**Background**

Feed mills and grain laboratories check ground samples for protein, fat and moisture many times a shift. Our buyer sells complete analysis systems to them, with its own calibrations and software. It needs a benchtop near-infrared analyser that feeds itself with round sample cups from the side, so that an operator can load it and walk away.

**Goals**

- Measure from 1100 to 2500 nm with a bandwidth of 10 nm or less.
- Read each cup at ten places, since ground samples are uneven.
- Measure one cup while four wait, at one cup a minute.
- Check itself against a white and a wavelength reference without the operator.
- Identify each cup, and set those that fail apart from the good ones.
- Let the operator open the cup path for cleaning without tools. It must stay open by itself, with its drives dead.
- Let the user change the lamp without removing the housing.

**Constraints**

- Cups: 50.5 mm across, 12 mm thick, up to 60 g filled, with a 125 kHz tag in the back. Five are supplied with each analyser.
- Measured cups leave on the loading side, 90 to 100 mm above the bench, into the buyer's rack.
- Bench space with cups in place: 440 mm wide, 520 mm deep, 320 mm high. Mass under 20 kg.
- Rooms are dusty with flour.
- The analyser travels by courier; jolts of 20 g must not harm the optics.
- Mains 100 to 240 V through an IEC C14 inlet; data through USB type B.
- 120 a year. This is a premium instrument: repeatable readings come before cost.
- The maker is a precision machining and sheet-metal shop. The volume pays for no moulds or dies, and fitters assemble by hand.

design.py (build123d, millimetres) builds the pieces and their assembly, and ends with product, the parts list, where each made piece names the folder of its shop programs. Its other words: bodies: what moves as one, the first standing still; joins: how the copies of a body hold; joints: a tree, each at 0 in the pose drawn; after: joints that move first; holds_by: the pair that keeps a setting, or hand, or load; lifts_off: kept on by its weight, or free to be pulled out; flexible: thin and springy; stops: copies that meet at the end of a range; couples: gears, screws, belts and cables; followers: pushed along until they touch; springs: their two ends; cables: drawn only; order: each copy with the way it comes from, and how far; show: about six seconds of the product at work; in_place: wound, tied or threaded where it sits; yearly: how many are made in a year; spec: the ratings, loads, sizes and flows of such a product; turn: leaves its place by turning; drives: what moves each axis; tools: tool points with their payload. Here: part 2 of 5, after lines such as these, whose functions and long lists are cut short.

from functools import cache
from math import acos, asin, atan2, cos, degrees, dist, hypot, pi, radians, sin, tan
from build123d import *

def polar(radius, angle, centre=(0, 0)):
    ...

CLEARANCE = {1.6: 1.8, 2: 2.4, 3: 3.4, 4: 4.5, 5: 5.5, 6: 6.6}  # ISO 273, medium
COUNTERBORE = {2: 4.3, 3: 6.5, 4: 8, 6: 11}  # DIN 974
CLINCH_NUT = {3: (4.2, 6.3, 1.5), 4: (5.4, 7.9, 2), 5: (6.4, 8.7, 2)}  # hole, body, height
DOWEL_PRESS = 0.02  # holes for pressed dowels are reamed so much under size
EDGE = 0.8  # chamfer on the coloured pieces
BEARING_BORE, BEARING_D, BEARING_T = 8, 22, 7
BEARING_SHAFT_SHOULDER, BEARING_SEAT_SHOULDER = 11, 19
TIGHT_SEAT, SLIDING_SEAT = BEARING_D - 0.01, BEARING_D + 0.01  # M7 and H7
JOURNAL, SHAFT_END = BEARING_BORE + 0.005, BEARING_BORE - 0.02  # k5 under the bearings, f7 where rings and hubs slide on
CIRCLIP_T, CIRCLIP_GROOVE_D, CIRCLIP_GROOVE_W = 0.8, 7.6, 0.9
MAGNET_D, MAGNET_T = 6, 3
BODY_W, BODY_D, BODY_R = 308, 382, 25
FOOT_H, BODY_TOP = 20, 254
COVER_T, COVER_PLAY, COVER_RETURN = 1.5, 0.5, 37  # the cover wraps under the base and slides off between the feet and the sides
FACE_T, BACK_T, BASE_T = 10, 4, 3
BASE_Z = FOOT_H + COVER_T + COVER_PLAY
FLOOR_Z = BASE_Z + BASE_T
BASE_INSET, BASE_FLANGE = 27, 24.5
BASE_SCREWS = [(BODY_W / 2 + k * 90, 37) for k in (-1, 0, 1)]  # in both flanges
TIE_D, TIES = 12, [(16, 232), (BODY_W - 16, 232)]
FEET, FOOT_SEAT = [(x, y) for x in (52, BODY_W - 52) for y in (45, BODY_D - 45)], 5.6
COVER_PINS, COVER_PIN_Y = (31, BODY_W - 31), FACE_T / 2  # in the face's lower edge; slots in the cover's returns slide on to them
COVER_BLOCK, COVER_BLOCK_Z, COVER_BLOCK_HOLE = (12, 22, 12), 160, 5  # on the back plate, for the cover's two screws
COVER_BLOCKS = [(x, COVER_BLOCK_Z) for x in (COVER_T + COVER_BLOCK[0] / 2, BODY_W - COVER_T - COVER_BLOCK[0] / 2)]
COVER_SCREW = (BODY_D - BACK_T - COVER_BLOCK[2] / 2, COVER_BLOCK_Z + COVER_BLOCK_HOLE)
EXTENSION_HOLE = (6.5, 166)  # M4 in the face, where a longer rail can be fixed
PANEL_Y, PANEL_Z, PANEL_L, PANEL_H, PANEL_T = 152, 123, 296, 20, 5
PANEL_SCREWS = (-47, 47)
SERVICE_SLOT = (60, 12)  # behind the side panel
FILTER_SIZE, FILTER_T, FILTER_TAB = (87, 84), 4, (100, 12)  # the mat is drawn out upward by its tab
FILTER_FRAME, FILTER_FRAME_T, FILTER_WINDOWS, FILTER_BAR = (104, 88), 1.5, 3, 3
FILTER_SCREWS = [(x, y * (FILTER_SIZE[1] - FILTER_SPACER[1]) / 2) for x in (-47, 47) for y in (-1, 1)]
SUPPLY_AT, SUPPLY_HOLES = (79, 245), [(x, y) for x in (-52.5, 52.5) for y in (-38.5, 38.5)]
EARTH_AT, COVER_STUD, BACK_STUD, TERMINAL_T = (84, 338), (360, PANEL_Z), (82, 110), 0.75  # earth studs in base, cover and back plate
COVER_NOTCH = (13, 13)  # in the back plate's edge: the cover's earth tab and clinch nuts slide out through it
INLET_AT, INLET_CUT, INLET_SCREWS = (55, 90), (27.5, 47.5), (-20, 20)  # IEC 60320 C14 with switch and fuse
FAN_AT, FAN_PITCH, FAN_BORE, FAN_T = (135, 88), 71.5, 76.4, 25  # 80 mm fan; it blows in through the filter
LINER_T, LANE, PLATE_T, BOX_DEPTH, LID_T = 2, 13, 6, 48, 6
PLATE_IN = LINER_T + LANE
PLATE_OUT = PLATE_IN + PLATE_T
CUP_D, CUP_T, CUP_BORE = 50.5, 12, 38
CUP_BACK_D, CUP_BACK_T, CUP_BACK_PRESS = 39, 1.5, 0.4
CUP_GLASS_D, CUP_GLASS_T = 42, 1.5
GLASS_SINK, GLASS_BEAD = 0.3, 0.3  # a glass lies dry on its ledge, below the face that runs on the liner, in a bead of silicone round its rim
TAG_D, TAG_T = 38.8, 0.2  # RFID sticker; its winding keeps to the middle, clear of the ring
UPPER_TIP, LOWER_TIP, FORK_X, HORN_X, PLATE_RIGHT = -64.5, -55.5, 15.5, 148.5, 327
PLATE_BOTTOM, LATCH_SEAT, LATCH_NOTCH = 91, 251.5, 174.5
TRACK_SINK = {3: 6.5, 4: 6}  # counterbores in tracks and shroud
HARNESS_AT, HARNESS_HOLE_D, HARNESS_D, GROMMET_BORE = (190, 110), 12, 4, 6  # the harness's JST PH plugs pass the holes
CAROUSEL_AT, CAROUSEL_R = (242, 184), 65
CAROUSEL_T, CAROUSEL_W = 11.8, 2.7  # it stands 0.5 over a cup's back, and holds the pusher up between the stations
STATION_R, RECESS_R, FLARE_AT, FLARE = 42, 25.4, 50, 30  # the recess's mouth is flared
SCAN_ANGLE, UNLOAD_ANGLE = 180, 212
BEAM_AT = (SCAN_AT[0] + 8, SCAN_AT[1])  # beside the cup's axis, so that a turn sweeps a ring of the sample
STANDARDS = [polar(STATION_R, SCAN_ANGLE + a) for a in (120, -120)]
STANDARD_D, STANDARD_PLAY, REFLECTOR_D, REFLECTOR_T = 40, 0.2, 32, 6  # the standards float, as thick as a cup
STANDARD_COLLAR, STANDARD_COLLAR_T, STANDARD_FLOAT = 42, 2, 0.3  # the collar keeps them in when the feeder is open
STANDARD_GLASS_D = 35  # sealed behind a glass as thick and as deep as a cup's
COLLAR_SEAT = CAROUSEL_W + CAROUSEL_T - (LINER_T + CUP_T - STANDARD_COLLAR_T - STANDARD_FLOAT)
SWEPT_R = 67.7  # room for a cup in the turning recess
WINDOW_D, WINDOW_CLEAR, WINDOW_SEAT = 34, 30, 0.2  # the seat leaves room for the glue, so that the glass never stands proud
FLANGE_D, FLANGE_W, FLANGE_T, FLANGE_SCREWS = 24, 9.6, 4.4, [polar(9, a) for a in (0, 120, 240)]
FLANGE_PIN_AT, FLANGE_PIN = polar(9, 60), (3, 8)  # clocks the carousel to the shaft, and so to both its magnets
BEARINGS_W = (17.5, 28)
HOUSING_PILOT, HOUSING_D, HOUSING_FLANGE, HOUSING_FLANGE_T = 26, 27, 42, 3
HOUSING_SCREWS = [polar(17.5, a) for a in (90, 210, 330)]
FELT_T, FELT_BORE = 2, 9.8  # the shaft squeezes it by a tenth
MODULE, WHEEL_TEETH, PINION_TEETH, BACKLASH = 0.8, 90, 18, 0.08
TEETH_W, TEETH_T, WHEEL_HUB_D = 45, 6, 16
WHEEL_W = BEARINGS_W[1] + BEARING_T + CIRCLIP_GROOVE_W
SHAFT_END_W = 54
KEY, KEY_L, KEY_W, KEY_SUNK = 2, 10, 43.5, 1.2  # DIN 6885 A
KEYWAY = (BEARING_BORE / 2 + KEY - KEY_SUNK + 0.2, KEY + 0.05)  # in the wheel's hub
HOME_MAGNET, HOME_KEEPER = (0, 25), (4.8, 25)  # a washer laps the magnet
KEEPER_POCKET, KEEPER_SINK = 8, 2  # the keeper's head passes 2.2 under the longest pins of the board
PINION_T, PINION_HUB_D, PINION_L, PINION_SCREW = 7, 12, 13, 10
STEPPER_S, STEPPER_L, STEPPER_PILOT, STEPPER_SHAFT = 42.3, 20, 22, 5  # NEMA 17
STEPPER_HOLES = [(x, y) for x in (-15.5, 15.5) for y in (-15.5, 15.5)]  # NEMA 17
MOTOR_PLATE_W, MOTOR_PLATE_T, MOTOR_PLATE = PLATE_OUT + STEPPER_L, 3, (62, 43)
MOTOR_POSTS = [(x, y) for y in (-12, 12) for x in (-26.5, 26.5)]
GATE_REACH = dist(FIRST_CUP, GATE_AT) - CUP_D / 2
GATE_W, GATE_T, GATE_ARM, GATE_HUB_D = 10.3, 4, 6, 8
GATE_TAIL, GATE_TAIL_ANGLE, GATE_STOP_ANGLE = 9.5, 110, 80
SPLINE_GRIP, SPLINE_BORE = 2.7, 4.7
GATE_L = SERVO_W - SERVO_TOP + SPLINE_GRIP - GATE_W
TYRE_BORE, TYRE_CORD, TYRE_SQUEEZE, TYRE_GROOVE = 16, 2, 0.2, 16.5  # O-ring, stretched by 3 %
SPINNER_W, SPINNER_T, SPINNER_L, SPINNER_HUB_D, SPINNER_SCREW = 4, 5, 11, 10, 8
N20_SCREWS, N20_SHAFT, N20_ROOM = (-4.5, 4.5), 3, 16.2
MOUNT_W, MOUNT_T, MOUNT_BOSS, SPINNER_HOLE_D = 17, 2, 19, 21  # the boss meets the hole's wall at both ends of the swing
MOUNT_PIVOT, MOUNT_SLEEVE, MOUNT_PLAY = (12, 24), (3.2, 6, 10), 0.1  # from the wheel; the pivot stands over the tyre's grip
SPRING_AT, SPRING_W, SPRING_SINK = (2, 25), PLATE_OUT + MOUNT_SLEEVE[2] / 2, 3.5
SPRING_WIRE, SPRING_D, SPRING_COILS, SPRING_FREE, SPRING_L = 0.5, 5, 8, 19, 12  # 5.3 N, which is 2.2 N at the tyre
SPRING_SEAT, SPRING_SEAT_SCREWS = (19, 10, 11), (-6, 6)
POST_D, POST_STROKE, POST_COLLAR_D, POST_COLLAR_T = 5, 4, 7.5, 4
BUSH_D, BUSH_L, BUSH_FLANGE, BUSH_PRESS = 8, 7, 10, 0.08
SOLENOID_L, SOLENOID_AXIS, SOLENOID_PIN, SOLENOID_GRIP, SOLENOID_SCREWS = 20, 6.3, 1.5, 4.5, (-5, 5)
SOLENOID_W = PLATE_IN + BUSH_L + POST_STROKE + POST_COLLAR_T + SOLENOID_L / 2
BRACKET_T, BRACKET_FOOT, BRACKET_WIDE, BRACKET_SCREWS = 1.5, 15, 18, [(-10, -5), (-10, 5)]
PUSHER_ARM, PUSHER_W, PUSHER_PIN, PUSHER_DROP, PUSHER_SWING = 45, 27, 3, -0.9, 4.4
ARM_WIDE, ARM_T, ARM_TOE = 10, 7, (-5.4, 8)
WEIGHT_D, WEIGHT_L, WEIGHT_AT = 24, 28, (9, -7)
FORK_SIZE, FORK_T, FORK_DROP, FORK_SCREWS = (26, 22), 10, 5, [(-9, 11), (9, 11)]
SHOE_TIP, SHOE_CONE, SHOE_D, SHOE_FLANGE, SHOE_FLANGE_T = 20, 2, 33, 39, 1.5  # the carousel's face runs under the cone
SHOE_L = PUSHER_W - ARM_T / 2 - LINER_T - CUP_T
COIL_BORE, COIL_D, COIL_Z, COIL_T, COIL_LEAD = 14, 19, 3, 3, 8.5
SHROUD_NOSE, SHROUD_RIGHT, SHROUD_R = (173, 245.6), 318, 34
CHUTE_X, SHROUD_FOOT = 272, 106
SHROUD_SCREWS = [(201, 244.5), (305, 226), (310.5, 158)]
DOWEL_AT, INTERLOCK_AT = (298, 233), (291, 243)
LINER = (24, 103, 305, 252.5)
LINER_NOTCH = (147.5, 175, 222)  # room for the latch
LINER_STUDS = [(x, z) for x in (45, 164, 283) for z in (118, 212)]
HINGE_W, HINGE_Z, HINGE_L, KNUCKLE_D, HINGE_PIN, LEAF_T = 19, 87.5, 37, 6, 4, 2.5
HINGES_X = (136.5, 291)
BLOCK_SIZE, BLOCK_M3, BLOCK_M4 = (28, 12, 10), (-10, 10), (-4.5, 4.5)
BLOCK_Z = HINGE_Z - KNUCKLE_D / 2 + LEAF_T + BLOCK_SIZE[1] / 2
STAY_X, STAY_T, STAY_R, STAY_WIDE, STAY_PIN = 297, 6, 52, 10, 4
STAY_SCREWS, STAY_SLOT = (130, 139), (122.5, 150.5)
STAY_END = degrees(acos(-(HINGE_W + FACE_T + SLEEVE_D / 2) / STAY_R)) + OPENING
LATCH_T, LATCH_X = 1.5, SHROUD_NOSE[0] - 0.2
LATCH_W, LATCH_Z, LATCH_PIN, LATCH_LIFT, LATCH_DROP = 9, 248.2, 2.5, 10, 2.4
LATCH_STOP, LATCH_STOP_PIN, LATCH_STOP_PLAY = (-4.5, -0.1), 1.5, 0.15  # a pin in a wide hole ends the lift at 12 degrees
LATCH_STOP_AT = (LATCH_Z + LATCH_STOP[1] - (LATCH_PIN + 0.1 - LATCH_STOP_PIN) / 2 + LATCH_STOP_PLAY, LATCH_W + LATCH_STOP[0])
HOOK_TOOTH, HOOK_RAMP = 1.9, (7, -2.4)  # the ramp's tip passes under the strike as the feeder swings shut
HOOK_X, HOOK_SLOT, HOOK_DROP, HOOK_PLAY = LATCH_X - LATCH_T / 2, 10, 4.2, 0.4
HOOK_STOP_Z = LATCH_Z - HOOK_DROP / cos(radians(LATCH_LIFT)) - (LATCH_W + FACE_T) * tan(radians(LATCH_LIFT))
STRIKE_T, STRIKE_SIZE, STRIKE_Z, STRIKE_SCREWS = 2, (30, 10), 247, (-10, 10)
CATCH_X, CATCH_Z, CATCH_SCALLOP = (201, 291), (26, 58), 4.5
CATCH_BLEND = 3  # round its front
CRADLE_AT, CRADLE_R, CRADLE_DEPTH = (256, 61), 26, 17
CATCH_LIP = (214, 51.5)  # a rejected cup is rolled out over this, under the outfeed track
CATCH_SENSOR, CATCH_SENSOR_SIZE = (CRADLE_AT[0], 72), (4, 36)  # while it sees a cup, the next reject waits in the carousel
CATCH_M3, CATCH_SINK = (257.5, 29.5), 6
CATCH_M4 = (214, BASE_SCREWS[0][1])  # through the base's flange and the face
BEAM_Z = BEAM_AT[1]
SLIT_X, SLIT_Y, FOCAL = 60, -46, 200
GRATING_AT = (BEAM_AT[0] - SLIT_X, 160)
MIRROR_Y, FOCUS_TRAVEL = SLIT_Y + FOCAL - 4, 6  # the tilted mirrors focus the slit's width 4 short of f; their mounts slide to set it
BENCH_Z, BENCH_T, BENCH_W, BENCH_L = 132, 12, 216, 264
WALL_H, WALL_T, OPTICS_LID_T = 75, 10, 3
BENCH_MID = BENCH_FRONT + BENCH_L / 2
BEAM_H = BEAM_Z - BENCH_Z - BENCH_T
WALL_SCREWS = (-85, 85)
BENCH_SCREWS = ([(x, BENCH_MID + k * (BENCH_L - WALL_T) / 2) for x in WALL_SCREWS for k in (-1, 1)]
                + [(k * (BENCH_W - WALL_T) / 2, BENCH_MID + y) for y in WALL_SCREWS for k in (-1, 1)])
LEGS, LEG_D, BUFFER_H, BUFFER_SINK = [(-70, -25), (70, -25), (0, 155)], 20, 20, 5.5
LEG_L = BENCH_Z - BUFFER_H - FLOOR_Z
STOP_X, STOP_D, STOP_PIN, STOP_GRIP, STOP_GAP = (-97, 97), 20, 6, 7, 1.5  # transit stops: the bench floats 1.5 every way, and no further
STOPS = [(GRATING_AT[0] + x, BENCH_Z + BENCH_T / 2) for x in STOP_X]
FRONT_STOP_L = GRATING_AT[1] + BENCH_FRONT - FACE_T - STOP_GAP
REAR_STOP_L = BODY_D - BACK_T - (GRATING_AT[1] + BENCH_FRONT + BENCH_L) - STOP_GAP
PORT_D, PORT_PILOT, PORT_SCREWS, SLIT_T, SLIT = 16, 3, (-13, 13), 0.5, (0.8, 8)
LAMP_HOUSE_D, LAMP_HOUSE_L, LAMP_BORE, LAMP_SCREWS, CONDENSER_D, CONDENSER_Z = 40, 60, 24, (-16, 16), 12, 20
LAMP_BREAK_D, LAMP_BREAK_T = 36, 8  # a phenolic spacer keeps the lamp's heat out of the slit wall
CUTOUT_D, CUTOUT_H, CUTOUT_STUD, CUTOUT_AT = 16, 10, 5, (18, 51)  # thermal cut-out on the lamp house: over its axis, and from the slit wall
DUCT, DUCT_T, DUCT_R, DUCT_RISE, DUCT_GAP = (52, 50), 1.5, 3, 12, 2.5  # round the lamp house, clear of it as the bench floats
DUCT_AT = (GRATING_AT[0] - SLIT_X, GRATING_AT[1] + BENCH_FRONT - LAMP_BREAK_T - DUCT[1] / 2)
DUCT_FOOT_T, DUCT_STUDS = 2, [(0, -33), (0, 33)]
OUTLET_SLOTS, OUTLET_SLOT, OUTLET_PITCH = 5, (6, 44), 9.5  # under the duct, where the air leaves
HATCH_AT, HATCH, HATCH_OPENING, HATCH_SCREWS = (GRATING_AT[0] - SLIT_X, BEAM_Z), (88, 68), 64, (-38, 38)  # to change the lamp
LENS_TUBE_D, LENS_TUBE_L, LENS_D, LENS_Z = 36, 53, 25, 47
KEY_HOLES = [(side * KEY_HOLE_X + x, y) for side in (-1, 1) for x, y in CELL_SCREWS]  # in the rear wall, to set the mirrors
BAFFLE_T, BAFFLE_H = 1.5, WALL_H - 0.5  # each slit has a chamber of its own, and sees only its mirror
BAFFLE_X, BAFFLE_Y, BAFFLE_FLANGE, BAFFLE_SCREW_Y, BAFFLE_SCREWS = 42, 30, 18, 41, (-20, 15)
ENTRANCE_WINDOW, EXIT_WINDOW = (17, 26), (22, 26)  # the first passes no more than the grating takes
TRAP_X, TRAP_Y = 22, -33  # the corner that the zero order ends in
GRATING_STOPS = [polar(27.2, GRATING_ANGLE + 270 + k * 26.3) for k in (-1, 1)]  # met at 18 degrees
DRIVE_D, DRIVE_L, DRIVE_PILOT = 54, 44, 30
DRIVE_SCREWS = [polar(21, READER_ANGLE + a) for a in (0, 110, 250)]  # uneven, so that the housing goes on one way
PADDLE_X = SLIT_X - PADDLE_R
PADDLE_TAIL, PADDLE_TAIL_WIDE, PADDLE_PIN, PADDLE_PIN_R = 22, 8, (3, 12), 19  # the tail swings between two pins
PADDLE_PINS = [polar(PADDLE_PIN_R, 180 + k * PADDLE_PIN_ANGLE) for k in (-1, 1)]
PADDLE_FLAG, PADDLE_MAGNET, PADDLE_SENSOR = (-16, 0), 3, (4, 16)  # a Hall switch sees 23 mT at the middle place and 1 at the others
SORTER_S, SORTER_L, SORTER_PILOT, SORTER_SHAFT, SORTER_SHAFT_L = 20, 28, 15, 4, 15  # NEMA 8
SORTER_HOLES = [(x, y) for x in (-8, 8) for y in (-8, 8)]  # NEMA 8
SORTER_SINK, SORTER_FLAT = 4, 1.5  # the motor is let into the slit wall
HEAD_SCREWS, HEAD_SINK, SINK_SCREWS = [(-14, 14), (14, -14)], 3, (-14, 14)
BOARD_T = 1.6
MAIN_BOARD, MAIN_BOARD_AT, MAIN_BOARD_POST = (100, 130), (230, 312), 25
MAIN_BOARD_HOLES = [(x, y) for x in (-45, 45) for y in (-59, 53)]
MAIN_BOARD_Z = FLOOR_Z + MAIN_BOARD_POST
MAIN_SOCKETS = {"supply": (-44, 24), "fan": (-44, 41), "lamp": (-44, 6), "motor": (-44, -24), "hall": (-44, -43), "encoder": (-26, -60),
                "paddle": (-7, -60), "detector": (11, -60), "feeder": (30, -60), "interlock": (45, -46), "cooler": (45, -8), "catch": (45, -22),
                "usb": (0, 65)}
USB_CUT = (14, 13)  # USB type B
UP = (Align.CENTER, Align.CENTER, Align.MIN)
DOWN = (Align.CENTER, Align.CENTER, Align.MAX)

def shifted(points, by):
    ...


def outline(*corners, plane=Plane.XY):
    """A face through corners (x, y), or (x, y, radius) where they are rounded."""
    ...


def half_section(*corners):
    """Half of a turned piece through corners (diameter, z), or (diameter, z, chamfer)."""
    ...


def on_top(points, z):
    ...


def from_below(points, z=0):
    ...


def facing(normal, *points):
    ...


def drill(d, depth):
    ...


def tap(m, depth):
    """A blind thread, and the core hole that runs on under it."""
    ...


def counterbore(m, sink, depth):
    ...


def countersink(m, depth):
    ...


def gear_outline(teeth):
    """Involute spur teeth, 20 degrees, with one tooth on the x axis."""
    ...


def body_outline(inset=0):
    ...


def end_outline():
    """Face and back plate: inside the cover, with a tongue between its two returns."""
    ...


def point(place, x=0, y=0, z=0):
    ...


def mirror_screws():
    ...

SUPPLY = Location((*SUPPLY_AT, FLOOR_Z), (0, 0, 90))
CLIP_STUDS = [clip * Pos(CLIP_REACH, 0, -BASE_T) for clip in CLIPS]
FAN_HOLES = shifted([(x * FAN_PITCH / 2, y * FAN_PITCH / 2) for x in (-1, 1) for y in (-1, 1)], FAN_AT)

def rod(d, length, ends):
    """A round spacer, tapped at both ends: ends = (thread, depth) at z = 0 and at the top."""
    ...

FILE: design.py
def make_shroud():
    with BuildPart() as shroud:
        with BuildSketch():
            add(outline(SHROUD_NOSE, polar(45, -11, SHROUD_NOSE), (CHUTE_X, CAROUSEL_AT[1]), (CHUTE_X, SHROUD_FOOT, 2),
                        (SHROUD_RIGHT, SHROUD_FOOT, 6), (SHROUD_RIGHT, BODY_TOP, SHROUD_R), (SHROUD_NOSE[0], BODY_TOP)))
            with Locations(CAROUSEL_AT):
                Circle(SWEPT_R, mode=Mode.SUBTRACT)
        extrude(amount=LANE)
        with from_below(SHROUD_SCREWS):
            counterbore(3, TRACK_SINK[3], LANE)
        with from_below([(STAY_X, z) for z in STAY_SCREWS]):
            drill(CLEARANCE[3], LANE)
        with from_below([DOWEL_AT]):
            drill(4 - DOWEL_PRESS, LANE)
        with from_below([INTERLOCK_AT]):
            drill(MAGNET_D + 0.1, MAGNET_T + 0.3)
        with facing((-1, 0, 0), (SHROUD_NOSE[0], LATCH_Z, LATCH_W - LINER_T)):
            drill(LATCH_PIN, 9)
        with facing((-1, 0, 0), (SHROUD_NOSE[0], LATCH_STOP_AT[0], LATCH_STOP_AT[1] - LINER_T)):
            drill(LATCH_STOP_PIN - DOWEL_PRESS, 8)
    return shroud.part


def make_liner():
    left, bottom, right, top = LINER
    notch, (start, end, low) = (STAY_X - STAY_T / 2 - 1.5, STAY_SLOT[1] + 1), LINER_NOTCH
    with BuildPart() as liner:
        with BuildSketch():
            add(outline((left, bottom, 3), (notch[0], bottom, 2), (*notch, 2), (right, notch[1], 2), (right, top, 22),
                        (end, top, 1), (end, low, 3), (start - 7, low, 3), (start, top, 1), (left, top, 3)))
            with Locations(BEAM_AT):
                Circle(WINDOW_D / 2 + 0.2, mode=Mode.SUBTRACT)
            with Locations(DOWEL_AT):
                SlotOverall(6, 4.3, rotation=90, mode=Mode.SUBTRACT)
            with Locations((HARNESS_AT[0], HARNESS_AT[1] - 5)):
                SlotCenterToCenter(10, HARNESS_HOLE_D + 6, rotation=90, mode=Mode.SUBTRACT)
            with Locations(HATCH_AT):
                SlotOverall(HATCH[0] + 0.8, HATCH[1] + 0.8, mode=Mode.SUBTRACT)
            with Locations(*LINER_STUDS):
                Circle(3 / 2, mode=Mode.SUBTRACT)  # self-clinching studs M3
        extrude(amount=LINER_T)
    return liner.part


def make_lamp_hatch():
    """Lies flush in the liner, and is reached with the feeder swung down."""
    with BuildPart() as hatch:
        with BuildSketch():
            SlotOverall(*HATCH)
        extrude(amount=LINER_T)
        with on_top([(x, 0) for x in HATCH_SCREWS], LINER_T):
            countersink(3, LINER_T)
    return hatch.part


def make_catch():
    (left, right), (bottom, top) = CATCH_X, CATCH_Z
    low = top - CATCH_SCALLOP
    ramp = degrees(atan2(CATCH_LIP[1] - CRADLE_AT[1], CATCH_LIP[0] - CRADLE_AT[0]) + acos(CRADLE_R / dist(CATCH_LIP, CRADLE_AT)))
    with BuildPart() as catch:
        extrude(outline((left, bottom, 16), (right, bottom, 25), (right, top, 6), (CRADLE_AT[0] + 22, top, 5), (CRADLE_AT[0] + 16, low, 7),
                        (CRADLE_AT[0] - 16, low, 7), (CRADLE_AT[0] - 22, top, 5), (left, top, 6)), PLATE_OUT)
        fillet(catch.edges().group_by(Axis.Z)[-1], CATCH_BLEND)
        with BuildSketch():
            Polygon((left - 1, CRADLE_AT[1]), (left - 1, CATCH_LIP[1]), CATCH_LIP, polar(CRADLE_R, ramp, CRADLE_AT), CRADLE_AT, align=None)
            with Locations(CRADLE_AT):
                Circle(CRADLE_R)
        extrude(amount=CRADLE_DEPTH, mode=Mode.SUBTRACT)
        with BuildSketch(Plane.XY.offset(PLATE_OUT)), Locations((CATCH_M3[0], CATCH_M3[1] - 4)):
            SlotCenterToCenter(8, COUNTERBORE[3], rotation=90)
        extrude(amount=-CATCH_SINK, mode=Mode.SUBTRACT)
        with on_top([CATCH_M3], PLATE_OUT):
            drill(CLEARANCE[3], PLATE_OUT)
        with from_below([CATCH_M4]):
            tap(4, 8.5)
    return catch.part


def make_cup():
    back, seat, ledge = CUP_T - CUP_BACK_T - TAG_T, CUP_GLASS_D + 2 * GLASS_BEAD, GLASS_SINK + CUP_GLASS_T
    with BuildPart() as cup:
        revolve(half_section((seat, 0), (CUP_D, 0, EDGE), (CUP_D, CUP_T, EDGE), (CUP_BACK_D, CUP_T), (CUP_BACK_D, back),
                             (CUP_BORE, back), (CUP_BORE, ledge), (seat, ledge)), Axis.Z)
    return cup.part


def make_cup_back():
    return make_disc(CUP_BACK_D + CUP_BACK_PRESS, CUP_BACK_T)


# ---------------------------------------------------------------- feeder: carousel and its drive
def make_carousel():
    mouth = polar(CAROUSEL_R / 2, 180 - FLARE, (-FLARE_AT, RECESS_R))
    with BuildPart() as carousel:
        with BuildSketch() as disc:
            Circle(CAROUSEL_R)
            with Locations(polar(STATION_R + CAROUSEL_R / 2, SCAN_ANGLE)):
                SlotCenterToCenter(CAROUSEL_R, 2 * RECESS_R, rotation=SCAN_ANGLE, mode=Mode.SUBTRACT)
            Polygon((-FLARE_AT, RECESS_R), mouth, (mouth[0], -mouth[1]), (-FLARE_AT, -RECESS_R), align=None, mode=Mode.SUBTRACT)
            fillet(disc.vertices().group_by(Axis.X)[0], 2)
            with Locations(*STANDARDS):
                Circle(STANDARD_D / 2, mode=Mode.SUBTRACT)
        extrude(amount=CAROUSEL_T)
        with on_top(STANDARDS, CAROUSEL_T):
            drill(STANDARD_COLLAR + 2 * STANDARD_PLAY, COLLAR_SEAT)
        with on_top([(0, 0)], CAROUSEL_T):
            drill(FLANGE_D, CAROUSEL_W + CAROUSEL_T - FLANGE_W)
        with from_below(FLANGE_SCREWS):
            counterbore(3, FLANGE_W + FLANGE_T - 8 - CAROUSEL_W, CAROUSEL_T)
        with from_below([FLANGE_PIN_AT]):
            drill(FLANGE_PIN[0] + DOWEL_PRESS, CAROUSEL_T)
    return carousel.part


def make_standard_cell():
    glass, d, collar = GLASS_SINK + CUP_GLASS_T, STANDARD_D - STANDARD_PLAY, CUP_T - STANDARD_COLLAR_T
    seat, bead = glass + 0.1 + REFLECTOR_T, STANDARD_GLASS_D + 2 * GLASS_BEAD
    with BuildPart() as cell:
        revolve(half_section(
            (0, seat), (REFLECTOR_D + 0.1, seat), (REFLECTOR_D + 0.1, glass), (bead, glass), (bead, 0),
            (d, 0, EDGE), (d, collar), (STANDARD_COLLAR, collar), (STANDARD_COLLAR, CUP_T, EDGE), (0, CUP_T)), Axis.Z)
    return cell.part


def circlip_groove(d, z):
    """d is the shaft before the groove."""
    return [(d, z), (CIRCLIP_GROOVE_D, z), (CIRCLIP_GROOVE_D, z + CIRCLIP_GROOVE_W), (SHAFT_END, z + CIRCLIP_GROOVE_W)]


def make_carousel_shaft():
    shoulder, end = BEARINGS_W[0] - FLANGE_W, SHAFT_END_W - FLANGE_W
    grooves = [w - FLANGE_W for w in (BEARINGS_W[1] + BEARING_T, TEETH_W + TEETH_T)]
    with BuildPart() as shaft:
        revolve(half_section(
            (0, 0), (FLANGE_D - 0.05, 0, 0.5), (FLANGE_D - 0.05, FLANGE_T, 0.3), (BEARING_SHAFT_SHOULDER, FLANGE_T),
            (BEARING_SHAFT_SHOULDER, shoulder), (JOURNAL, shoulder), *circlip_groove(JOURNAL, grooves[0]),
            *circlip_groove(SHAFT_END, grooves[1]), (SHAFT_END, end, 0.3), (MAGNET_D + 0.1, end),
            (MAGNET_D + 0.1, end - MAGNET_T), (0, end - MAGNET_T)), Axis.Z)
        with BuildSketch(Plane.YZ.offset(BEARING_BORE / 2)), Locations((0, KEY_W - FLANGE_W)):
            SlotOverall(KEY_L, KEY, rotation=90)
        extrude(amount=-KEY_SUNK, mode=Mode.SUBTRACT)
        with on_top(FLANGE_SCREWS, FLANGE_T):
            drill(3, FLANGE_T)
        with on_top([FLANGE_PIN_AT], FLANGE_T):
            drill(FLANGE_PIN[0] - DOWEL_PRESS, FLANGE_T)
    return shaft.part


def make_bearing_housing():
    flange, top = PLATE_T + HOUSING_FLANGE_T, BEARINGS_W[1] + BEARING_T - PLATE_IN
    seats = (BEARINGS_W[0] + BEARING_T - PLATE_IN, BEARINGS_W[1] - PLATE_IN)
    with BuildPart() as housing:
        revolve(half_section(
            (SLIDING_SEAT, 0, 0.3), (HOUSING_PILOT - 0.02, 0, 0.5), (HOUSING_PILOT - 0.02, PLATE_T), (HOUSING_FLANGE, PLATE_T, 0.3),
            (HOUSING_FLANGE, flange, 0.3), (HOUSING_D, flange), (HOUSING_D, top, 0.5), (TIGHT_SEAT, top, 0.3), (TIGHT_SEAT, seats[1]),
            (BEARING_SEAT_SHOULDER, seats[1]), (BEARING_SEAT_SHOULDER, seats[0]), (SLIDING_SEAT, seats[0])), Axis.Z)
        with on_top(HOUSING_SCREWS, flange):
            drill(CLEARANCE[3], HOUSING_FLANGE_T)
    return housing.part


def make_bearing_spacer():
    """Between the inner rings, as long as the housing's shoulder, so that no pressing force goes through the balls."""
    return make_ring(BEARING_BORE + 0.1, BEARING_SHAFT_SHOULDER + 1, BEARINGS_W[1] - BEARINGS_W[0] - BEARING_T)


def make_felt_ring():
    return make_ring(FELT_BORE, SLIDING_SEAT, FELT_T)


def make_gear_wheel():
    hub = TEETH_W - WHEEL_W
    with BuildPart() as wheel:
        Cylinder(WHEEL_HUB_D / 2, hub, align=UP)
        with BuildSketch(Plane.XY.offset(hub)):
            add(gear_outline(WHEEL_TEETH))
        extrude(amount=TEETH_T)
        with BuildSketch():
            Circle(BEARING_BORE / 2)
            Rectangle(*KEYWAY, align=(Align.MIN, Align.CENTER))
        extrude(amount=hub + TEETH_T, mode=Mode.SUBTRACT)
        with BuildSketch(Plane.XY.offset(hub + TEETH_T)), Locations(((HOME_MAGNET[0] + HOME_KEEPER[0]) / 2, HOME_MAGNET[1])):
            SlotCenterToCenter(dist(HOME_MAGNET, HOME_KEEPER), KEEPER_POCKET)
        extrude(amount=-KEEPER_SINK, mode=Mode.SUBTRACT)
        with on_top([HOME_MAGNET], hub + TEETH_T - KEEPER_SINK):
            drill(MAGNET_D - 0.05, MAGNET_T)
        with on_top([HOME_KEEPER], hub + TEETH_T):
            drill(2, TEETH_T)
    return wheel.part


def make_pinion():
    with BuildPart() as pinion:
        extrude(gear_outline(PINION_TEETH), PINION_T)
        Cylinder(PINION_HUB_D / 2, PINION_L, align=UP)
        with on_top([(0, 0)], PINION_L):
            drill(STEPPER_SHAFT, PINION_L)
        with facing((1, 0, 0), (PINION_HUB_D / 2, 0, PINION_SCREW)):
            drill(3, PINION_HUB_D / 2)
    return pinion.part


def make_motor_plate():
    with BuildPart() as plate:
        with BuildSketch():
            RectangleRounded(*MOTOR_PLATE, 4)
            Circle(STEPPER_PILOT / 2 + 0.15, mode=Mode.SUBTRACT)
            with Locations(*MOTOR_POSTS):
                Circle(CLEARANCE[3] / 2, mode=Mode.SUBTRACT)
        extrude(amount=MOTOR_PLATE_T)
        with on_top(STEPPER_HOLES, MOTOR_PLATE_T):
            countersink(3, MOTOR_PLATE_T)
    return plate.part


# ---------------------------------------------------------------- feeder: gate, spinner, post and pusher
def servo_socket(length):
    """From the far end of a hub: the seat of the servo's screw."""
    counterbore(2, length - 10, length)


def make_gate():
    with BuildPart() as gate:
        with BuildSketch() as plan:
            for tip in ((GATE_REACH - GATE_ARM / 2, 0), polar(GATE_TAIL, GATE_TAIL_ANGLE)):
                SlotCenterPoint((tip[0] / 2, tip[1] / 2), tip, GATE_ARM)
            Circle(GATE_HUB_D / 2 + 0.5)
            fillet([v for v in plan.vertices() if abs(hypot(v.X, v.Y) - GATE_HUB_D / 2 - 0.5) < 0.01 and v.X + v.Y > -3], 1.6)
        extrude(amount=GATE_T)
        Cylinder(GATE_HUB_D / 2 - 0.05, GATE_L, align=UP)
        with on_top([(0, 0)], GATE_L):
            drill(SPLINE_BORE, SPLINE_GRIP)
        with from_below([(0, 0)]):
            servo_socket(GATE_L)
    return gate.part


def make_spinner_wheel():
    rim, middle = TYRE_GROOVE + TYRE_CORD, SPINNER_T / 2
    groove = (middle - 0.55 * TYRE_CORD, middle + 0.55 * TYRE_CORD)
    with BuildPart() as wheel:
        revolve(half_section(
            (N20_SHAFT, 0), (rim, 0, 0.3), (rim, groove[0]), (TYRE_GROOVE, groove[0]), (TYRE_GROOVE, groove[1]), (rim, groove[1]),
            (rim, SPINNER_T, 0.3), (SPINNER_HUB_D, SPINNER_T), (SPINNER_HUB_D, SPINNER_L, 0.3), (N20_SHAFT, SPINNER_L)), Axis.Z)
        with facing((1, 0, 0), (SPINNER_HUB_D / 2, 0, SPINNER_SCREW)):
            drill(3, SPINNER_HUB_D / 2)
    return wheel.part

def make_spinner_mount():
    """A swing arm; the wheel's axis is the z axis."""
    under, thick = PLATE_OUT + MOUNT_PLAY - MOUNT_W, MOUNT_SLEEVE[2] - 2 * MOUNT_PLAY
    left, right, top = SPRING_AT[0] - 4.3, MOUNT_PIVOT[0] + 5, SPRING_AT[1] + SPRING_SINK
    with BuildPart() as mount:
        with BuildSketch(Plane.XY.offset(under)) as plan:
            Circle(MOUNT_BOSS / 2)
            add(outline((left, 0), (MOUNT_BOSS / 2 - 2, 0), (right, MOUNT_PIVOT[1] - 2, 5), (right, top, 4), (left, top, 1)))
            fillet([v for v in plan.vertices() if abs(hypot(v.X, v.Y) - MOUNT_BOSS / 2) < 0.01 and v.Y > 1], 2.1)
        extrude(amount=thick)
        Cylinder(MOUNT_BOSS / 2, under, align=UP)
        with on_top([(0, 0)], under + thick):
            drill(N20_ROOM, under + thick - MOUNT_T)
        with on_top([(0, 0)], MOUNT_T):
            drill(4.3, MOUNT_T)  # the gear motor's boss
        with on_top([(0, y) for y in N20_SCREWS], MOUNT_T):
            drill(CLEARANCE[1.6], MOUNT_T)
        with on_top([MOUNT_PIVOT], under + thick):
            drill(MOUNT_SLEEVE[1] + 0.1, thick)
        with facing((0, 1, 0), (SPRING_AT[0], top, SPRING_W - MOUNT_W)):
            drill(SPRING_D + 0.5, SPRING_SINK)
    return mount.part


def make_spinner_spring():
    return make_ring(SPRING_D - 2 * SPRING_WIRE, SPRING_D, SPRING_L)


def make_spring_seat():
    with BuildPart() as seat:
        Box(*SPRING_SEAT, align=UP)
        with on_top([(x, 0) for x in SPRING_SEAT_SCREWS], SPRING_SEAT[2]):
            drill(CLEARANCE[3], SPRING_SEAT[2])
        with facing((0, -1, 0), (0, -SPRING_SEAT[1] / 2, SPRING_W - PLATE_OUT)):
            drill(SPRING_D + 0.5, SPRING_SINK)
    return seat.part


def make_post():
    collar = BUSH_L + POST_STROKE
    top, d = collar + POST_COLLAR_T, POST_D - BUSH_PRESS - 0.07  # the bush closes in when it is pressed home
    with BuildPart() as post:
        revolve(half_section((0, 0), (d, 0, 0.5), (d, collar), (POST_COLLAR_D, collar, 0.2), (POST_COLLAR_D, top, 0.2), (0, top)), Axis.Z)
        with on_top([(0, 0)], top):
            drill(SOLENOID_PIN + 0.05, SOLENOID_GRIP + 0.5)
    return post.part


def make_post_bush():
    with BuildPart() as bush:
        revolve(half_section((POST_D, 0), (BUSH_D + BUSH_PRESS, 0, 0.4), (BUSH_D + BUSH_PRESS, PLATE_T), (BUSH_FLANGE, PLATE_T),
                             (BUSH_FLANGE, BUSH_L), (POST_D, BUSH_L)), Axis.Z)
    return bush.part


def make_solenoid_bracket():
    middle = SOLENOID_W - PLATE_OUT
    top = middle + SOLENOID_L / 2
    with BuildPart() as bracket:
        extrude(outline((-BRACKET_FOOT, 0), (0, 0, 2 * BRACKET_T), (0, top), (-BRACKET_T, top), (-BRACKET_T, BRACKET_T, BRACKET_T),
                        (-BRACKET_FOOT, BRACKET_T), plane=Plane.XZ), BRACKET_WIDE / 2, both=True)
        fillet(bracket.edges().filter_by(Axis.Z).group_by(Axis.X)[0] + bracket.edges().filter_by(Axis.X).group_by(Axis.Z)[-1], 2)
        with on_top(BRACKET_SCREWS, BRACKET_T):
            drill(CLEARANCE[3], BRACKET_T)
        with facing((1, 0, 0), *[(0, 0, middle + dz) for dz in SOLENOID_SCREWS]):
            drill(CLEARANCE[2], BRACKET_T)
    return bracket.part


def make_pusher_arm():
    half, (reach, drop), (toe_x, toe_y) = ARM_T / 2, WEIGHT_AT, ARM_TOE
    with BuildPart() as arm:
        extrude(outline(
            (-half, -PUSHER_ARM - 6, 2), (half, -PUSHER_ARM - 6, 2), (half, drop - 10, 4), (reach, drop - 6), (reach, drop + 6),
            (half, 3, 4), (half - 2, toe_y, 1), (toe_x, toe_y), (toe_x, toe_y - 2), (-half, 2, 4)), ARM_WIDE / 2, both=True)
        with on_top([(0, 0)], ARM_WIDE / 2):
            drill(PUSHER_PIN + 0.1, ARM_WIDE)
        with facing((-1, 0, 0), (-half, drop, 0)):
            counterbore(3, 4, half + reach)
        with facing((1, 0, 0), (half, -PUSHER_ARM, 0)):
            drill(CLEARANCE[3], ARM_T)
    return arm.part


def make_pusher_fork():
    half, top, gap = FORK_SIZE[0] / 2, FORK_SIZE[1] - FORK_DROP, ARM_WIDE / 2 + 0.2
    throat = ARM_TOE[1] + 3
    with BuildPart() as fork:
        extrude(outline((-half, -FORK_DROP, 1), (-gap, -FORK_DROP, 1), (-gap, throat, 2.6), (gap, throat, 2.6), (gap, -FORK_DROP, 1),
                        (half, -FORK_DROP, 1), (half, top, 2), (-half, top, 2)), FORK_T)
        with on_top(FORK_SCREWS, FORK_T):
            drill(CLEARANCE[3], FORK_T)
        with facing((1, 0, 0), (half, 0, PUSHER_W - PLATE_OUT)):
            drill(PUSHER_PIN - DOWEL_PRESS, 2 * half)
    return fork.part


def make_pusher_weight():
    with BuildPart() as weight:
        Cylinder(WEIGHT_D / 2, WEIGHT_L, align=UP)
        chamfer(weight.edges().filter_by(GeomType.CIRCLE), EDGE)
        with from_below([(0, 0)]):
            tap(3, 9)
    return weight.part


def make_pusher_shoe():
    flange = SHOE_L - SHOE_FLANGE_T
    with BuildPart() as shoe:
        revolve(half_section(
            (0, 0), (SHOE_TIP, 0), (SHOE_D, SHOE_CONE), (SHOE_D, COIL_Z), (COIL_BORE, COIL_Z), (COIL_BORE, COIL_Z + COIL_T),
            (SHOE_D, COIL_Z + COIL_T), (SHOE_D, flange), (SHOE_FLANGE, flange), (SHOE_FLANGE, SHOE_L), (0, SHOE_L)), Axis.Z)
        with on_top([(0, 0)], SHOE_L):
            tap(3, 7.3)
        with on_top([(COIL_LEAD, 0)], SHOE_L):  # way for the coil's lead
            drill(1.2, SHOE_L - COIL_Z - COIL_T)
    return shoe.part


# ---------------------------------------------------------------- feeder: hinge blocks, latch and stay
def make_hinge_block():
    with BuildPart() as block:
        Box(*BLOCK_SIZE, align=UP)
        with on_top([(x, 0) for x in BLOCK_M4], BLOCK_SIZE[2]):
            drill(4, BLOCK_SIZE[2])
        with facing((0, -1, 0), *[(x, -BLOCK_SIZE[1] / 2, BLOCK_SIZE[2] / 2) for x in BLOCK_M3]):
            drill(3, BLOCK_SIZE[1])
    return block.part


def make_latch():
    """The pivot is the z axis; the tab lies to +z, the hook points to -x."""
    under, length = LATCH_SEAT - LATCH_Z, LATCH_X - HORN_X
    top, rear, cheek, nose = under + LATCH_T, LINER_T + 0.5 - LATCH_W, PLATE_IN - 1.5 - LATCH_W, PLATE_OUT + 1 - LATCH_W
    strike = -LATCH_W - FACE_T
    tooth = strike - STRIKE_T - HOOK_PLAY
    with BuildPart() as latch:
        extrude(outline((-LATCH_DROP, 0), (top, 0, 2 * LATCH_T), (top, length), (under, length), (under, LATCH_T, LATCH_T),
                        (-LATCH_DROP, LATCH_T), plane=Plane.YZ.offset(rear)), cheek - rear)
        relief = 2 * LATCH_T + 1.5
        extrude(outline((cheek, relief, 0.7), (cheek + LATCH_T, relief, 0.7), (cheek + LATCH_T, 0, 1), (nose, 0, 3), (nose, length, 2), (0, length),
                        (0, 2 * LATCH_T), (cheek, 2 * LATCH_T), plane=Plane.XZ.offset(-top)), LATCH_T)
        extrude(outline((rear, 1), (strike + 4, 1), (strike + 1, 0.3), (tooth, 0.3), (tooth, HOOK_TOOTH), (tooth - 0.8, HOOK_TOOTH),
                        (tooth - HOOK_RAMP[0], HOOK_RAMP[1]), (tooth - HOOK_RAMP[0], -HOOK_DROP, 1), (strike + 2, -HOOK_DROP),
                        (rear - 1, -LATCH_DROP), (rear, -LATCH_DROP)), LATCH_T)
        with on_top([(0, 0), LATCH_STOP], LATCH_T):
            drill(LATCH_PIN + 0.1, LATCH_T)
    return latch.part


def make_latch_pin():
    with BuildPart() as pin:
        revolve(half_section((0, -9), (LATCH_PIN + 0.02, -9, 0.3), (LATCH_PIN + 0.02, 0), (4, 0), (4, 1, 0.2), (0, 1)), Axis.Z)
    return pin.part


def make_strike():
    (half, h), bar = (STRIKE_SIZE[0] / 2, STRIKE_SIZE[1] / 2), LATCH_Z + 0.5 - STRIKE_Z
    with BuildPart() as strike:
        extrude(outline((-half, -h, 2), (-3, -h, 1), (-3, bar, 1), (3, bar, 1), (3, -h, 1), (half, -h, 2), (half, h, 2), (-half, h, 2)), STRIKE_T)
        with on_top([(x, 0) for x in STRIKE_SCREWS], STRIKE_T):
            drill(CLEARANCE[3], STRIKE_T)
    return strike.part


def make_stay():
    """An arc about the service hinge, which is the z axis."""
    root, screws = LINER_T - HINGE_W, [z - HINGE_Z for z in STAY_SCREWS]
    with BuildPart() as stay:
        with BuildSketch():
            SlotArc(Edge.make_circle(STAY_R, start_angle=116, end_angle=STAY_END), STAY_WIDE)
            add(outline((root - 10, screws[0] - 3), (root, screws[0] - 3), (root, screws[1] + 3), (root - 10, screws[1] + 3, 1)))
            with Locations(polar(STAY_R, STAY_END)):
                Circle((STAY_PIN - DOWEL_PRESS) / 2, mode=Mode.SUBTRACT)
        extrude(amount=STAY_T)
        with facing((1, 0, 0), *[(root, y, STAY_T / 2) for y in screws]):
            tap(3, 7)
    return stay.part


# ---------------------------------------------------------------- analyser: chassis
def make_face_plate():
    with BuildPart() as face:
        with BuildSketch():
            add(end_outline())
            with Locations((HOOK_X, BODY_TOP)):
                RectangleRounded(HOOK_SLOT, 2 * (BODY_TOP - HOOK_STOP_Z), 2, mode=Mode.SUBTRACT)
            with Locations((STAY_X, sum(STAY_SLOT) / 2)):
                RectangleRounded(STAY_T + 1.2, STAY_SLOT[1] - STAY_SLOT[0], 2.2, mode=Mode.SUBTRACT)
        extrude(amount=FACE_T)
        for d, places in ((WINDOW_CLEAR, [BEAM_AT]), (HARNESS_HOLE_D, [HARNESS_AT]), (6.1, [INTERLOCK_AT]), (CLEARANCE[3], LINER_STUDS),
                          (CATCH_SENSOR_SIZE[0] + 0.1, [CATCH_SENSOR]),
                          (CLEARANCE[4], [CATCH_M4] + [(x + dx, BLOCK_Z) for x in HINGES_X for dx in BLOCK_M4]), (HATCH_OPENING, [HATCH_AT]),
                          (3, [CATCH_M3] + shifted([(x, 0) for x in HATCH_SCREWS], HATCH_AT))):
            with on_top(places, FACE_T):
                drill(d, FACE_T)
        with on_top([BEAM_AT], FACE_T):
            drill(WINDOW_D + 0.2, WINDOW_SEAT)
        with on_top(TIES, FACE_T):
            countersink(4, FACE_T)
        with on_top(STOPS, FACE_T):
            countersink(6, FACE_T)
        with facing((0, -1, 0), *[(x, BASE_Z, FACE_T - COVER_PIN_Y) for x in COVER_PINS]):
            drill(4 - DOWEL_PRESS, 9)
        with on_top([EXTENSION_HOLE], FACE_T):
            tap(4, 6.2)
        with from_below(BASE_SCREWS + shifted(HEAD_SCREWS, BEAM_AT)):
            tap(4, 6.2)
        with from_below([(HOOK_X + dx, STRIKE_Z) for dx in STRIKE_SCREWS]):
            tap(3, 7)
    return face.part


def make_back_plate():
    with BuildPart() as back:
        with BuildSketch():
            add(end_outline())
            with Locations((0, COVER_STUD[1])):
                RectangleRounded(2 * COVER_NOTCH[0], COVER_NOTCH[1], 3, mode=Mode.SUBTRACT)
            with Locations(INLET_AT):
                RectangleRounded(*INLET_CUT, 2, mode=Mode.SUBTRACT)
            with Locations((MAIN_BOARD_AT[0] + MAIN_SOCKETS["usb"][0], MAIN_BOARD_Z + BOARD_T + 5.5)):
                RectangleRounded(*USB_CUT, 2, mode=Mode.SUBTRACT)
            for y in range(-32, 33, 8):  # the fan's guard
                with Locations((FAN_AT[0], FAN_AT[1] + y)):
                    SlotOverall(round(FAN_BORE * cos(y / FAN_BORE * 2.1)), 4, mode=Mode.SUBTRACT)
            with Locations(*back_screws()):
                Circle(CLEARANCE[4] / 2, mode=Mode.SUBTRACT)
            with Locations(*[(INLET_AT[0] + dx, INLET_AT[1]) for dx in INLET_SCREWS], *shifted(FILTER_SCREWS, FAN_AT)):
                Circle(3 / 2, mode=Mode.SUBTRACT)
            with Locations(BACK_STUD):
                Circle(4 / 2, mode=Mode.SUBTRACT)  # self-clinching stud M4
        extrude(amount=BACK_T)
        with from_below(FAN_HOLES):
            countersink(4, BACK_T)
    return back.part


def back_screws():
    return BASE_SCREWS + TIES + STOPS + shifted(COVER_BLOCKS, (0, -COVER_BLOCK_HOLE))


def make_cover_block():
    with BuildPart() as block:
        Box(*COVER_BLOCK, align=UP)
        with on_top([(0, -COVER_BLOCK_HOLE)], COVER_BLOCK[2]):
            drill(4, COVER_BLOCK[2])
        with facing((1, 0, 0), (COVER_BLOCK[0] / 2, COVER_BLOCK_HOLE, COVER_BLOCK[2] / 2)):
            drill(4, COVER_BLOCK[0])
    return block.part


def make_cover():
    with BuildPart() as cover:
        with BuildSketch():
            add(body_outline())
            add(body_outline(COVER_T), mode=Mode.SUBTRACT)
            with Locations((BODY_W / 2, FOOT_H)):
                Rectangle(BODY_W - 2 * COVER_RETURN, 10, mode=Mode.SUBTRACT)
        extrude(amount=-BODY_D)
        with BuildSketch(Plane.XZ.offset(-FOOT_H)), Locations(*[(x, 0) for x in COVER_PINS]):
            SlotCenterToCenter(2 * COVER_PIN_Y + 2, 4.4, rotation=90)
        extrude(amount=-COVER_T, mode=Mode.SUBTRACT)
        with facing((1, 0, 0), (BODY_W, COVER_SCREW[1], -COVER_SCREW[0])):
            drill(CLEARANCE[4], BODY_W)
        with BuildSketch(Plane.YZ):
            with Locations((PANEL_Z, -PANEL_Y)):
                SlotOverall(*SERVICE_SLOT, rotation=90)
                with Locations(*[(0, dy) for dy in PANEL_SCREWS]):
                    Circle(CLINCH_NUT[3][0] / 2)
            with Locations((COVER_STUD[1], -COVER_STUD[0])):
                Circle(4 / 2)  # self-clinching stud M4
        extrude(amount=COVER_T, mode=Mode.SUBTRACT)
    return cover.part


def make_side_panel():
    with BuildPart() as panel:
        with BuildSketch():
            RectangleRounded(PANEL_L, PANEL_H, 3)
        extrude(amount=PANEL_T)
        chamfer(panel.edges().group_by(Axis.Z)[-1], EDGE)
        with on_top([(x, 0) for x in PANEL_SCREWS], PANEL_T):
            drill(CLEARANCE[3], PANEL_T)
    return panel.part


def supply_screws():
    return [point(SUPPLY, x, y)[:2] for x, y in SUPPLY_HOLES]


def make_base():
    near, far, r = FACE_T, BODY_D - BACK_T, BASE_T
    with BuildPart() as base:
        extrude(outline((near, BASE_FLANGE), (near, 0, r + BASE_T), (far, 0, r + BASE_T), (far, BASE_FLANGE), (far - BASE_T, BASE_FLANGE),
                        (far - BASE_T, BASE_T, r), (near + BASE_T, BASE_T, r), (near + BASE_T, BASE_FLANGE),
                        plane=Plane.YZ.offset(BASE_INSET)), BODY_W - 2 * BASE_INSET)
        fillet(base.edges().filter_by(Axis.Y).group_by(Axis.Z)[-1], 3)
        with BuildSketch(), Locations(DUCT_AT), GridLocations(OUTLET_PITCH, 0, OUTLET_SLOTS, 1):
            SlotOverall(OUTLET_SLOT[1], OUTLET_SLOT[0], rotation=90)
        extrude(amount=BASE_T, mode=Mode.SUBTRACT)
        for d, places in ((CLINCH_NUT[5][0], FEET), (CLEARANCE[5], shifted(LEGS, GRATING_AT)),
                          (4, [EARTH_AT, *[point(stud)[:2] for stud in CLIP_STUDS], *shifted(DUCT_STUDS, DUCT_AT)])):
            with on_top(places, BASE_T):
                drill(d, BASE_T)
        with from_below(supply_screws() + shifted(MAIN_BOARD_HOLES, MAIN_BOARD_AT)):
            countersink(3, BASE_T)
        for y, way, d, places in ((near, -1, CLEARANCE[4], BASE_SCREWS + [CATCH_M4]), (far, 1, CLINCH_NUT[4][0], BASE_SCREWS)):
            with facing((0, way, 0), *[(x, y, z - BASE_Z) for x, z in places]):
                drill(d, BASE_T)
    return base.part


def make_lamp_duct():
    """The fan's air leaves through it: in at the top, down over the lamp house's fins and out through the base."""
    top = BEAM_Z - FLOOR_Z + DUCT_RISE
    with BuildPart() as duct:
        with BuildSketch():
            RectangleRounded(DUCT[0], dist(*DUCT_STUDS) + 12, DUCT_R)
            with Locations(*DUCT_STUDS):
                Circle(CLEARANCE[4] / 2, mode=Mode.SUBTRACT)
        extrude(amount=DUCT_FOOT_T)
        with BuildSketch():
            RectangleRounded(*DUCT, DUCT_R)
        extrude(amount=top)
        with BuildSketch():
            RectangleRounded(DUCT[0] - 2 * DUCT_T, DUCT[1] - 2 * DUCT_T, DUCT_R - DUCT_T)
        extrude(amount=top, mode=Mode.SUBTRACT)
        with BuildSketch(Plane.XZ), Locations((0, top)):
            SlotCenterToCenter(2 * DUCT_RISE, LAMP_HOUSE_D + 2 * DUCT_GAP, rotation=90)
        extrude(amount=DUCT[1], both=True, mode=Mode.SUBTRACT)
    return duct.part


def make_tie_rod():
    return rod(TIE_D, BODY_D - FACE_T - BACK_T, [(4, 11.5)] * 2)


def make_leg():
    return rod(LEG_D, LEG_L, [(5, 11), (6, 20)])


def transit_stop(length, thread):
    """Stands on the face or the back plate; its pin reaches into the bench's edge without touching it."""
    top = length + STOP_GAP + STOP_GRIP
    with BuildPart() as stop:
        revolve(half_section((0, 0), (STOP_D, 0, 0.4), (STOP_D, length, 0.4), (STOP_PIN, length), (STOP_PIN, top, 1), (0, top)), Axis.Z)
        with from_below([(0, 0)]):
            tap(*thread)
    return stop.part


def make_front_stop():
    return transit_stop(FRONT_STOP_L, (6, 12.5))


def make_rear_stop():
    return transit_stop(REAR_STOP_L, (4, 5.2))


def make_filter_mat():
    with BuildPart() as mat:
        with BuildSketch():
            RectangleRounded(*FILTER_SIZE, 4)
            with Locations((0, FILTER_SIZE[1] / 2)):  # the tab hangs on the upper spacers
                RectangleRounded(*FILTER_TAB, 2, align=(Align.CENTER, Align.MIN))
                Rectangle(FILTER_SIZE[0], 10)
        extrude(amount=FILTER_T)
    return mat.part


def make_filter_frame():
    pitch = (FAN_BORE + FILTER_BAR) / FILTER_WINDOWS
    with BuildPart() as frame:
        with BuildSketch():
            RectangleRounded(*FILTER_FRAME, 4)
            with Locations(*FILTER_SCREWS):
                Circle(CLEARANCE[3] / 2, mode=Mode.SUBTRACT)
            with GridLocations(pitch, 0, FILTER_WINDOWS, 1):
                RectangleRounded(pitch - FILTER_BAR, FAN_BORE, 3, mode=Mode.SUBTRACT)
        extrude(amount=FILTER_FRAME_T)
    return frame.part


# ---------------------------------------------------------------- analyser: monochromator
def make_bench():
    with BuildPart() as bench:
        with Locations((0, BENCH_MID)):
            Box(BENCH_W, BENCH_L, BENCH_T, align=UP)
        for d, places in ((DRIVE_PILOT, [(0, 0)]), (4 - DOWEL_PRESS, GRATING_STOPS), (CLEARANCE[4], BENCH_SCREWS)):
            with on_top(places, BENCH_T):
                drill(d, BENCH_T)
        with BuildSketch(), on_top(mirror_screws(), 0):
            SlotCenterToCenter(FOCUS_TRAVEL, CLEARANCE[4], rotation=90)
        extrude(amount=BENCH_T, mode=Mode.SUBTRACT)
        for end in (-1, 1):
            with facing((0, end, 0), *[(x, BENCH_MID + end * BENCH_L / 2, BENCH_T / 2) for x in STOP_X]):
                drill(STOP_PIN + 2 * STOP_GAP, STOP_GRIP + 2)
        with on_top(DRIVE_SCREWS, BENCH_T):
            counterbore(3, 3.2, BENCH_T)
        with on_top(LEGS, BENCH_T):
            counterbore(6, BUFFER_SINK, BENCH_T)
    return bench.part


def wall(length):
    """A wall of the optics' box; the origin lies on its outer face, at the height of the beam."""
    with BuildPart() as bar:
        with Locations((0, WALL_H / 2 - BEAM_H)):
            Box(length, WALL_H, WALL_T, align=DOWN)
        with facing((0, -1, 0), *[(x, -BEAM_H, -WALL_T / 2) for x in WALL_SCREWS]):
            tap(4, 9.5)
        with facing((0, 1, 0), *[(x, WALL_H - BEAM_H, -WALL_T / 2) for x in WALL_SCREWS]):
            tap(3, 6)
    return bar.part


def make_rear_wall():
    with BuildPart() as bar:
        add(wall(BENCH_W))
        with Locations(*KEY_HOLES):
            drill(6, WALL_T)
    return bar.part


def make_side_wall():
    """Tapped for a baffle toward both ends, so that it fits either side."""
    with BuildPart() as bar:
        add(wall(BENCH_L - 2 * WALL_T))
        with from_below([(k * (BENCH_MID - BAFFLE_SCREW_Y), y) for k in (-1, 1) for y in BAFFLE_SCREWS], -WALL_T):
            tap(3, 6)
    return bar.part


def baffle(side, window, end):
    """From a side wall across the slit's beam, and on toward the slit wall; end gives its last corners."""
    t, r, inner = BAFFLE_T, BAFFLE_T, BENCH_W / 2 - WALL_T
    corners = [(BAFFLE_X, BAFFLE_Y + t, r + t), (inner - t, BAFFLE_Y + t, r), (inner - t, BAFFLE_Y + BAFFLE_FLANGE), (inner, BAFFLE_Y + BAFFLE_FLANGE),
               (inner, BAFFLE_Y, r + t), (BAFFLE_X + t, BAFFLE_Y, r), *end]
    with BuildPart() as sheet:
        extrude(outline(*[(side * x, *rest) for x, *rest in corners]), BAFFLE_H, dir=(0, 0, 1))
        with BuildSketch(Plane.XZ.offset(-BAFFLE_Y - t)), Locations((side * SLIT_X, BEAM_H)):
            RectangleRounded(*window, 2)
        extrude(amount=t, mode=Mode.SUBTRACT)
        with facing((side, 0, 0), *[(side * inner, BAFFLE_SCREW_Y, BEAM_H + z) for z in BAFFLE_SCREWS]):
            drill(CLEARANCE[3], t)
    return sheet.part


def make_entrance_baffle():
    return baffle(-1, ENTRANCE_WINDOW, [(BAFFLE_X + BAFFLE_T, SLIT_Y + 1), (BAFFLE_X, SLIT_Y + 1)])


def make_exit_baffle():
    """Its end turns in behind the paddle, and traps the zero order."""
    t = BAFFLE_T
    return baffle(1, EXIT_WINDOW, [(BAFFLE_X + t, TRAP_Y, 2 * t), (TRAP_X, TRAP_Y), (TRAP_X, TRAP_Y + t), (BAFFLE_X, TRAP_Y + t, t)])


def make_slit_wall():
    with BuildPart() as bar:
        add(wall(BENCH_W))
        with Locations((-SLIT_X, 0), (SLIT_X, 0)):
            drill(PORT_D, WALL_T)
            with Locations(*[(x, 0) for x in PORT_SCREWS]):
                drill(CLEARANCE[3], WALL_T)
        with BuildSketch(), Locations((PADDLE_X, 0)):  # seat of the paddle's motor
            RectangleRounded(SORTER_S + 1, SORTER_S + 1, 2.1)
        extrude(amount=-SORTER_SINK, mode=Mode.SUBTRACT)
        for d, places in ((SORTER_PILOT + 0.1, [(0, 0)]), (CLEARANCE[2], SORTER_HOLES), (PADDLE_PIN[0] - DOWEL_PRESS, PADDLE_PINS),
                          (PADDLE_SENSOR[0] + 0.1, [PADDLE_FLAG])):
            with Locations(*shifted(places, (PADDLE_X, 0))):
                drill(d, WALL_T)
    return bar.part


def make_optics_lid():
    with BuildPart() as lid:
        with BuildSketch():
            with Locations((0, BENCH_MID)):
                RectangleRounded(BENCH_W, BENCH_L, 2)
            with Locations(*BENCH_SCREWS):
                Circle(CLEARANCE[3] / 2 + 0.1, mode=Mode.SUBTRACT)
        extrude(amount=OPTICS_LID_T)
    return lid.part


def make_slit():
    with BuildPart() as slit:
        with BuildSketch():
            RectangleRounded(34, PORT_D + 4, 2)
            Rectangle(*SLIT, mode=Mode.SUBTRACT)
            with Locations(*[(x, 0) for x in PORT_SCREWS]):
                Circle(CLEARANCE[3] / 2, mode=Mode.SUBTRACT)
        extrude(amount=SLIT_T)
    return slit.part


def port_nose(bore, z=0):
    """The end of a tube that sits in a port, whose face lies at z."""
    return [(bore, z - PORT_PILOT), (PORT_D - 0.1, z - PORT_PILOT, 0.5), (PORT_D - 0.1, z)]


def make_lamp_spacer():
    bore, floor = CONDENSER_D - 2, LAMP_BREAK_T - PORT_PILOT - 0.5
    with BuildPart() as spacer:
        revolve(half_section(*port_nose(bore), (LAMP_BREAK_D, 0, 0.5), (LAMP_BREAK_D, LAMP_BREAK_T, 0.5), (PORT_D, LAMP_BREAK_T, 0.3),
                             (PORT_D, floor), (bore, floor)), Axis.Z)
        with on_top([(x, 0) for x in PORT_SCREWS], LAMP_BREAK_T):
            drill(CLEARANCE[3], LAMP_BREAK_T)
    return spacer.part


def make_lamp_house():
    """z counts from the slit wall."""
    d, seat = LAMP_HOUSE_D, CONDENSER_Z + 3
    fins = [corner for z in range(19, 48, 6) for corner in ((d, z), (d - 10, z), (d - 10, z + 3), (d, z + 3))]
    with BuildPart() as house:
        revolve(half_section(
            *port_nose(CONDENSER_D - 2, LAMP_BREAK_T), (d, LAMP_BREAK_T, 0.5), *fins, (d, LAMP_HOUSE_L, 0.5), (LAMP_BORE, LAMP_HOUSE_L, 0.5),
            (LAMP_BORE, seat), (CONDENSER_D + 0.1, seat), (CONDENSER_D + 0.1, CONDENSER_Z), (CONDENSER_D - 2, CONDENSER_Z)), Axis.Z)
        with from_below([(x, 0) for x in PORT_SCREWS], LAMP_BREAK_T):
            tap(3, 8)
        with Locations((0, *CUTOUT_AT)):  # flat for the cut-out
            Box(LAMP_HOUSE_D, 5, 24, align=(Align.CENTER, Align.MIN, Align.CENTER), mode=Mode.SUBTRACT)
        with facing((0, 1, 0), (0, *CUTOUT_AT)):  # tapped through to the bore
            drill(4, CUTOUT_AT[0] - LAMP_BORE / 2 + 1)
        with on_top([(x, 0) for x in LAMP_SCREWS], LAMP_HOUSE_L):
            tap(3, 6)
    return house.part


def make_lens_tube():
    with BuildPart() as tube:
        revolve(half_section(
            *port_nose(12), (LENS_TUBE_D, 0, 0.5), (LENS_TUBE_D, LENS_TUBE_L, 0.5), (LENS_D + 0.1, LENS_TUBE_L, 0.5), (LENS_D + 0.1, LENS_Z),
            (LENS_D - 2, LENS_Z), (LENS_D - 2, 12), (12, 12)), Axis.Z)
        with from_below([(x, 0) for x in PORT_SCREWS]):
            tap(3, 7)
    return tube.part
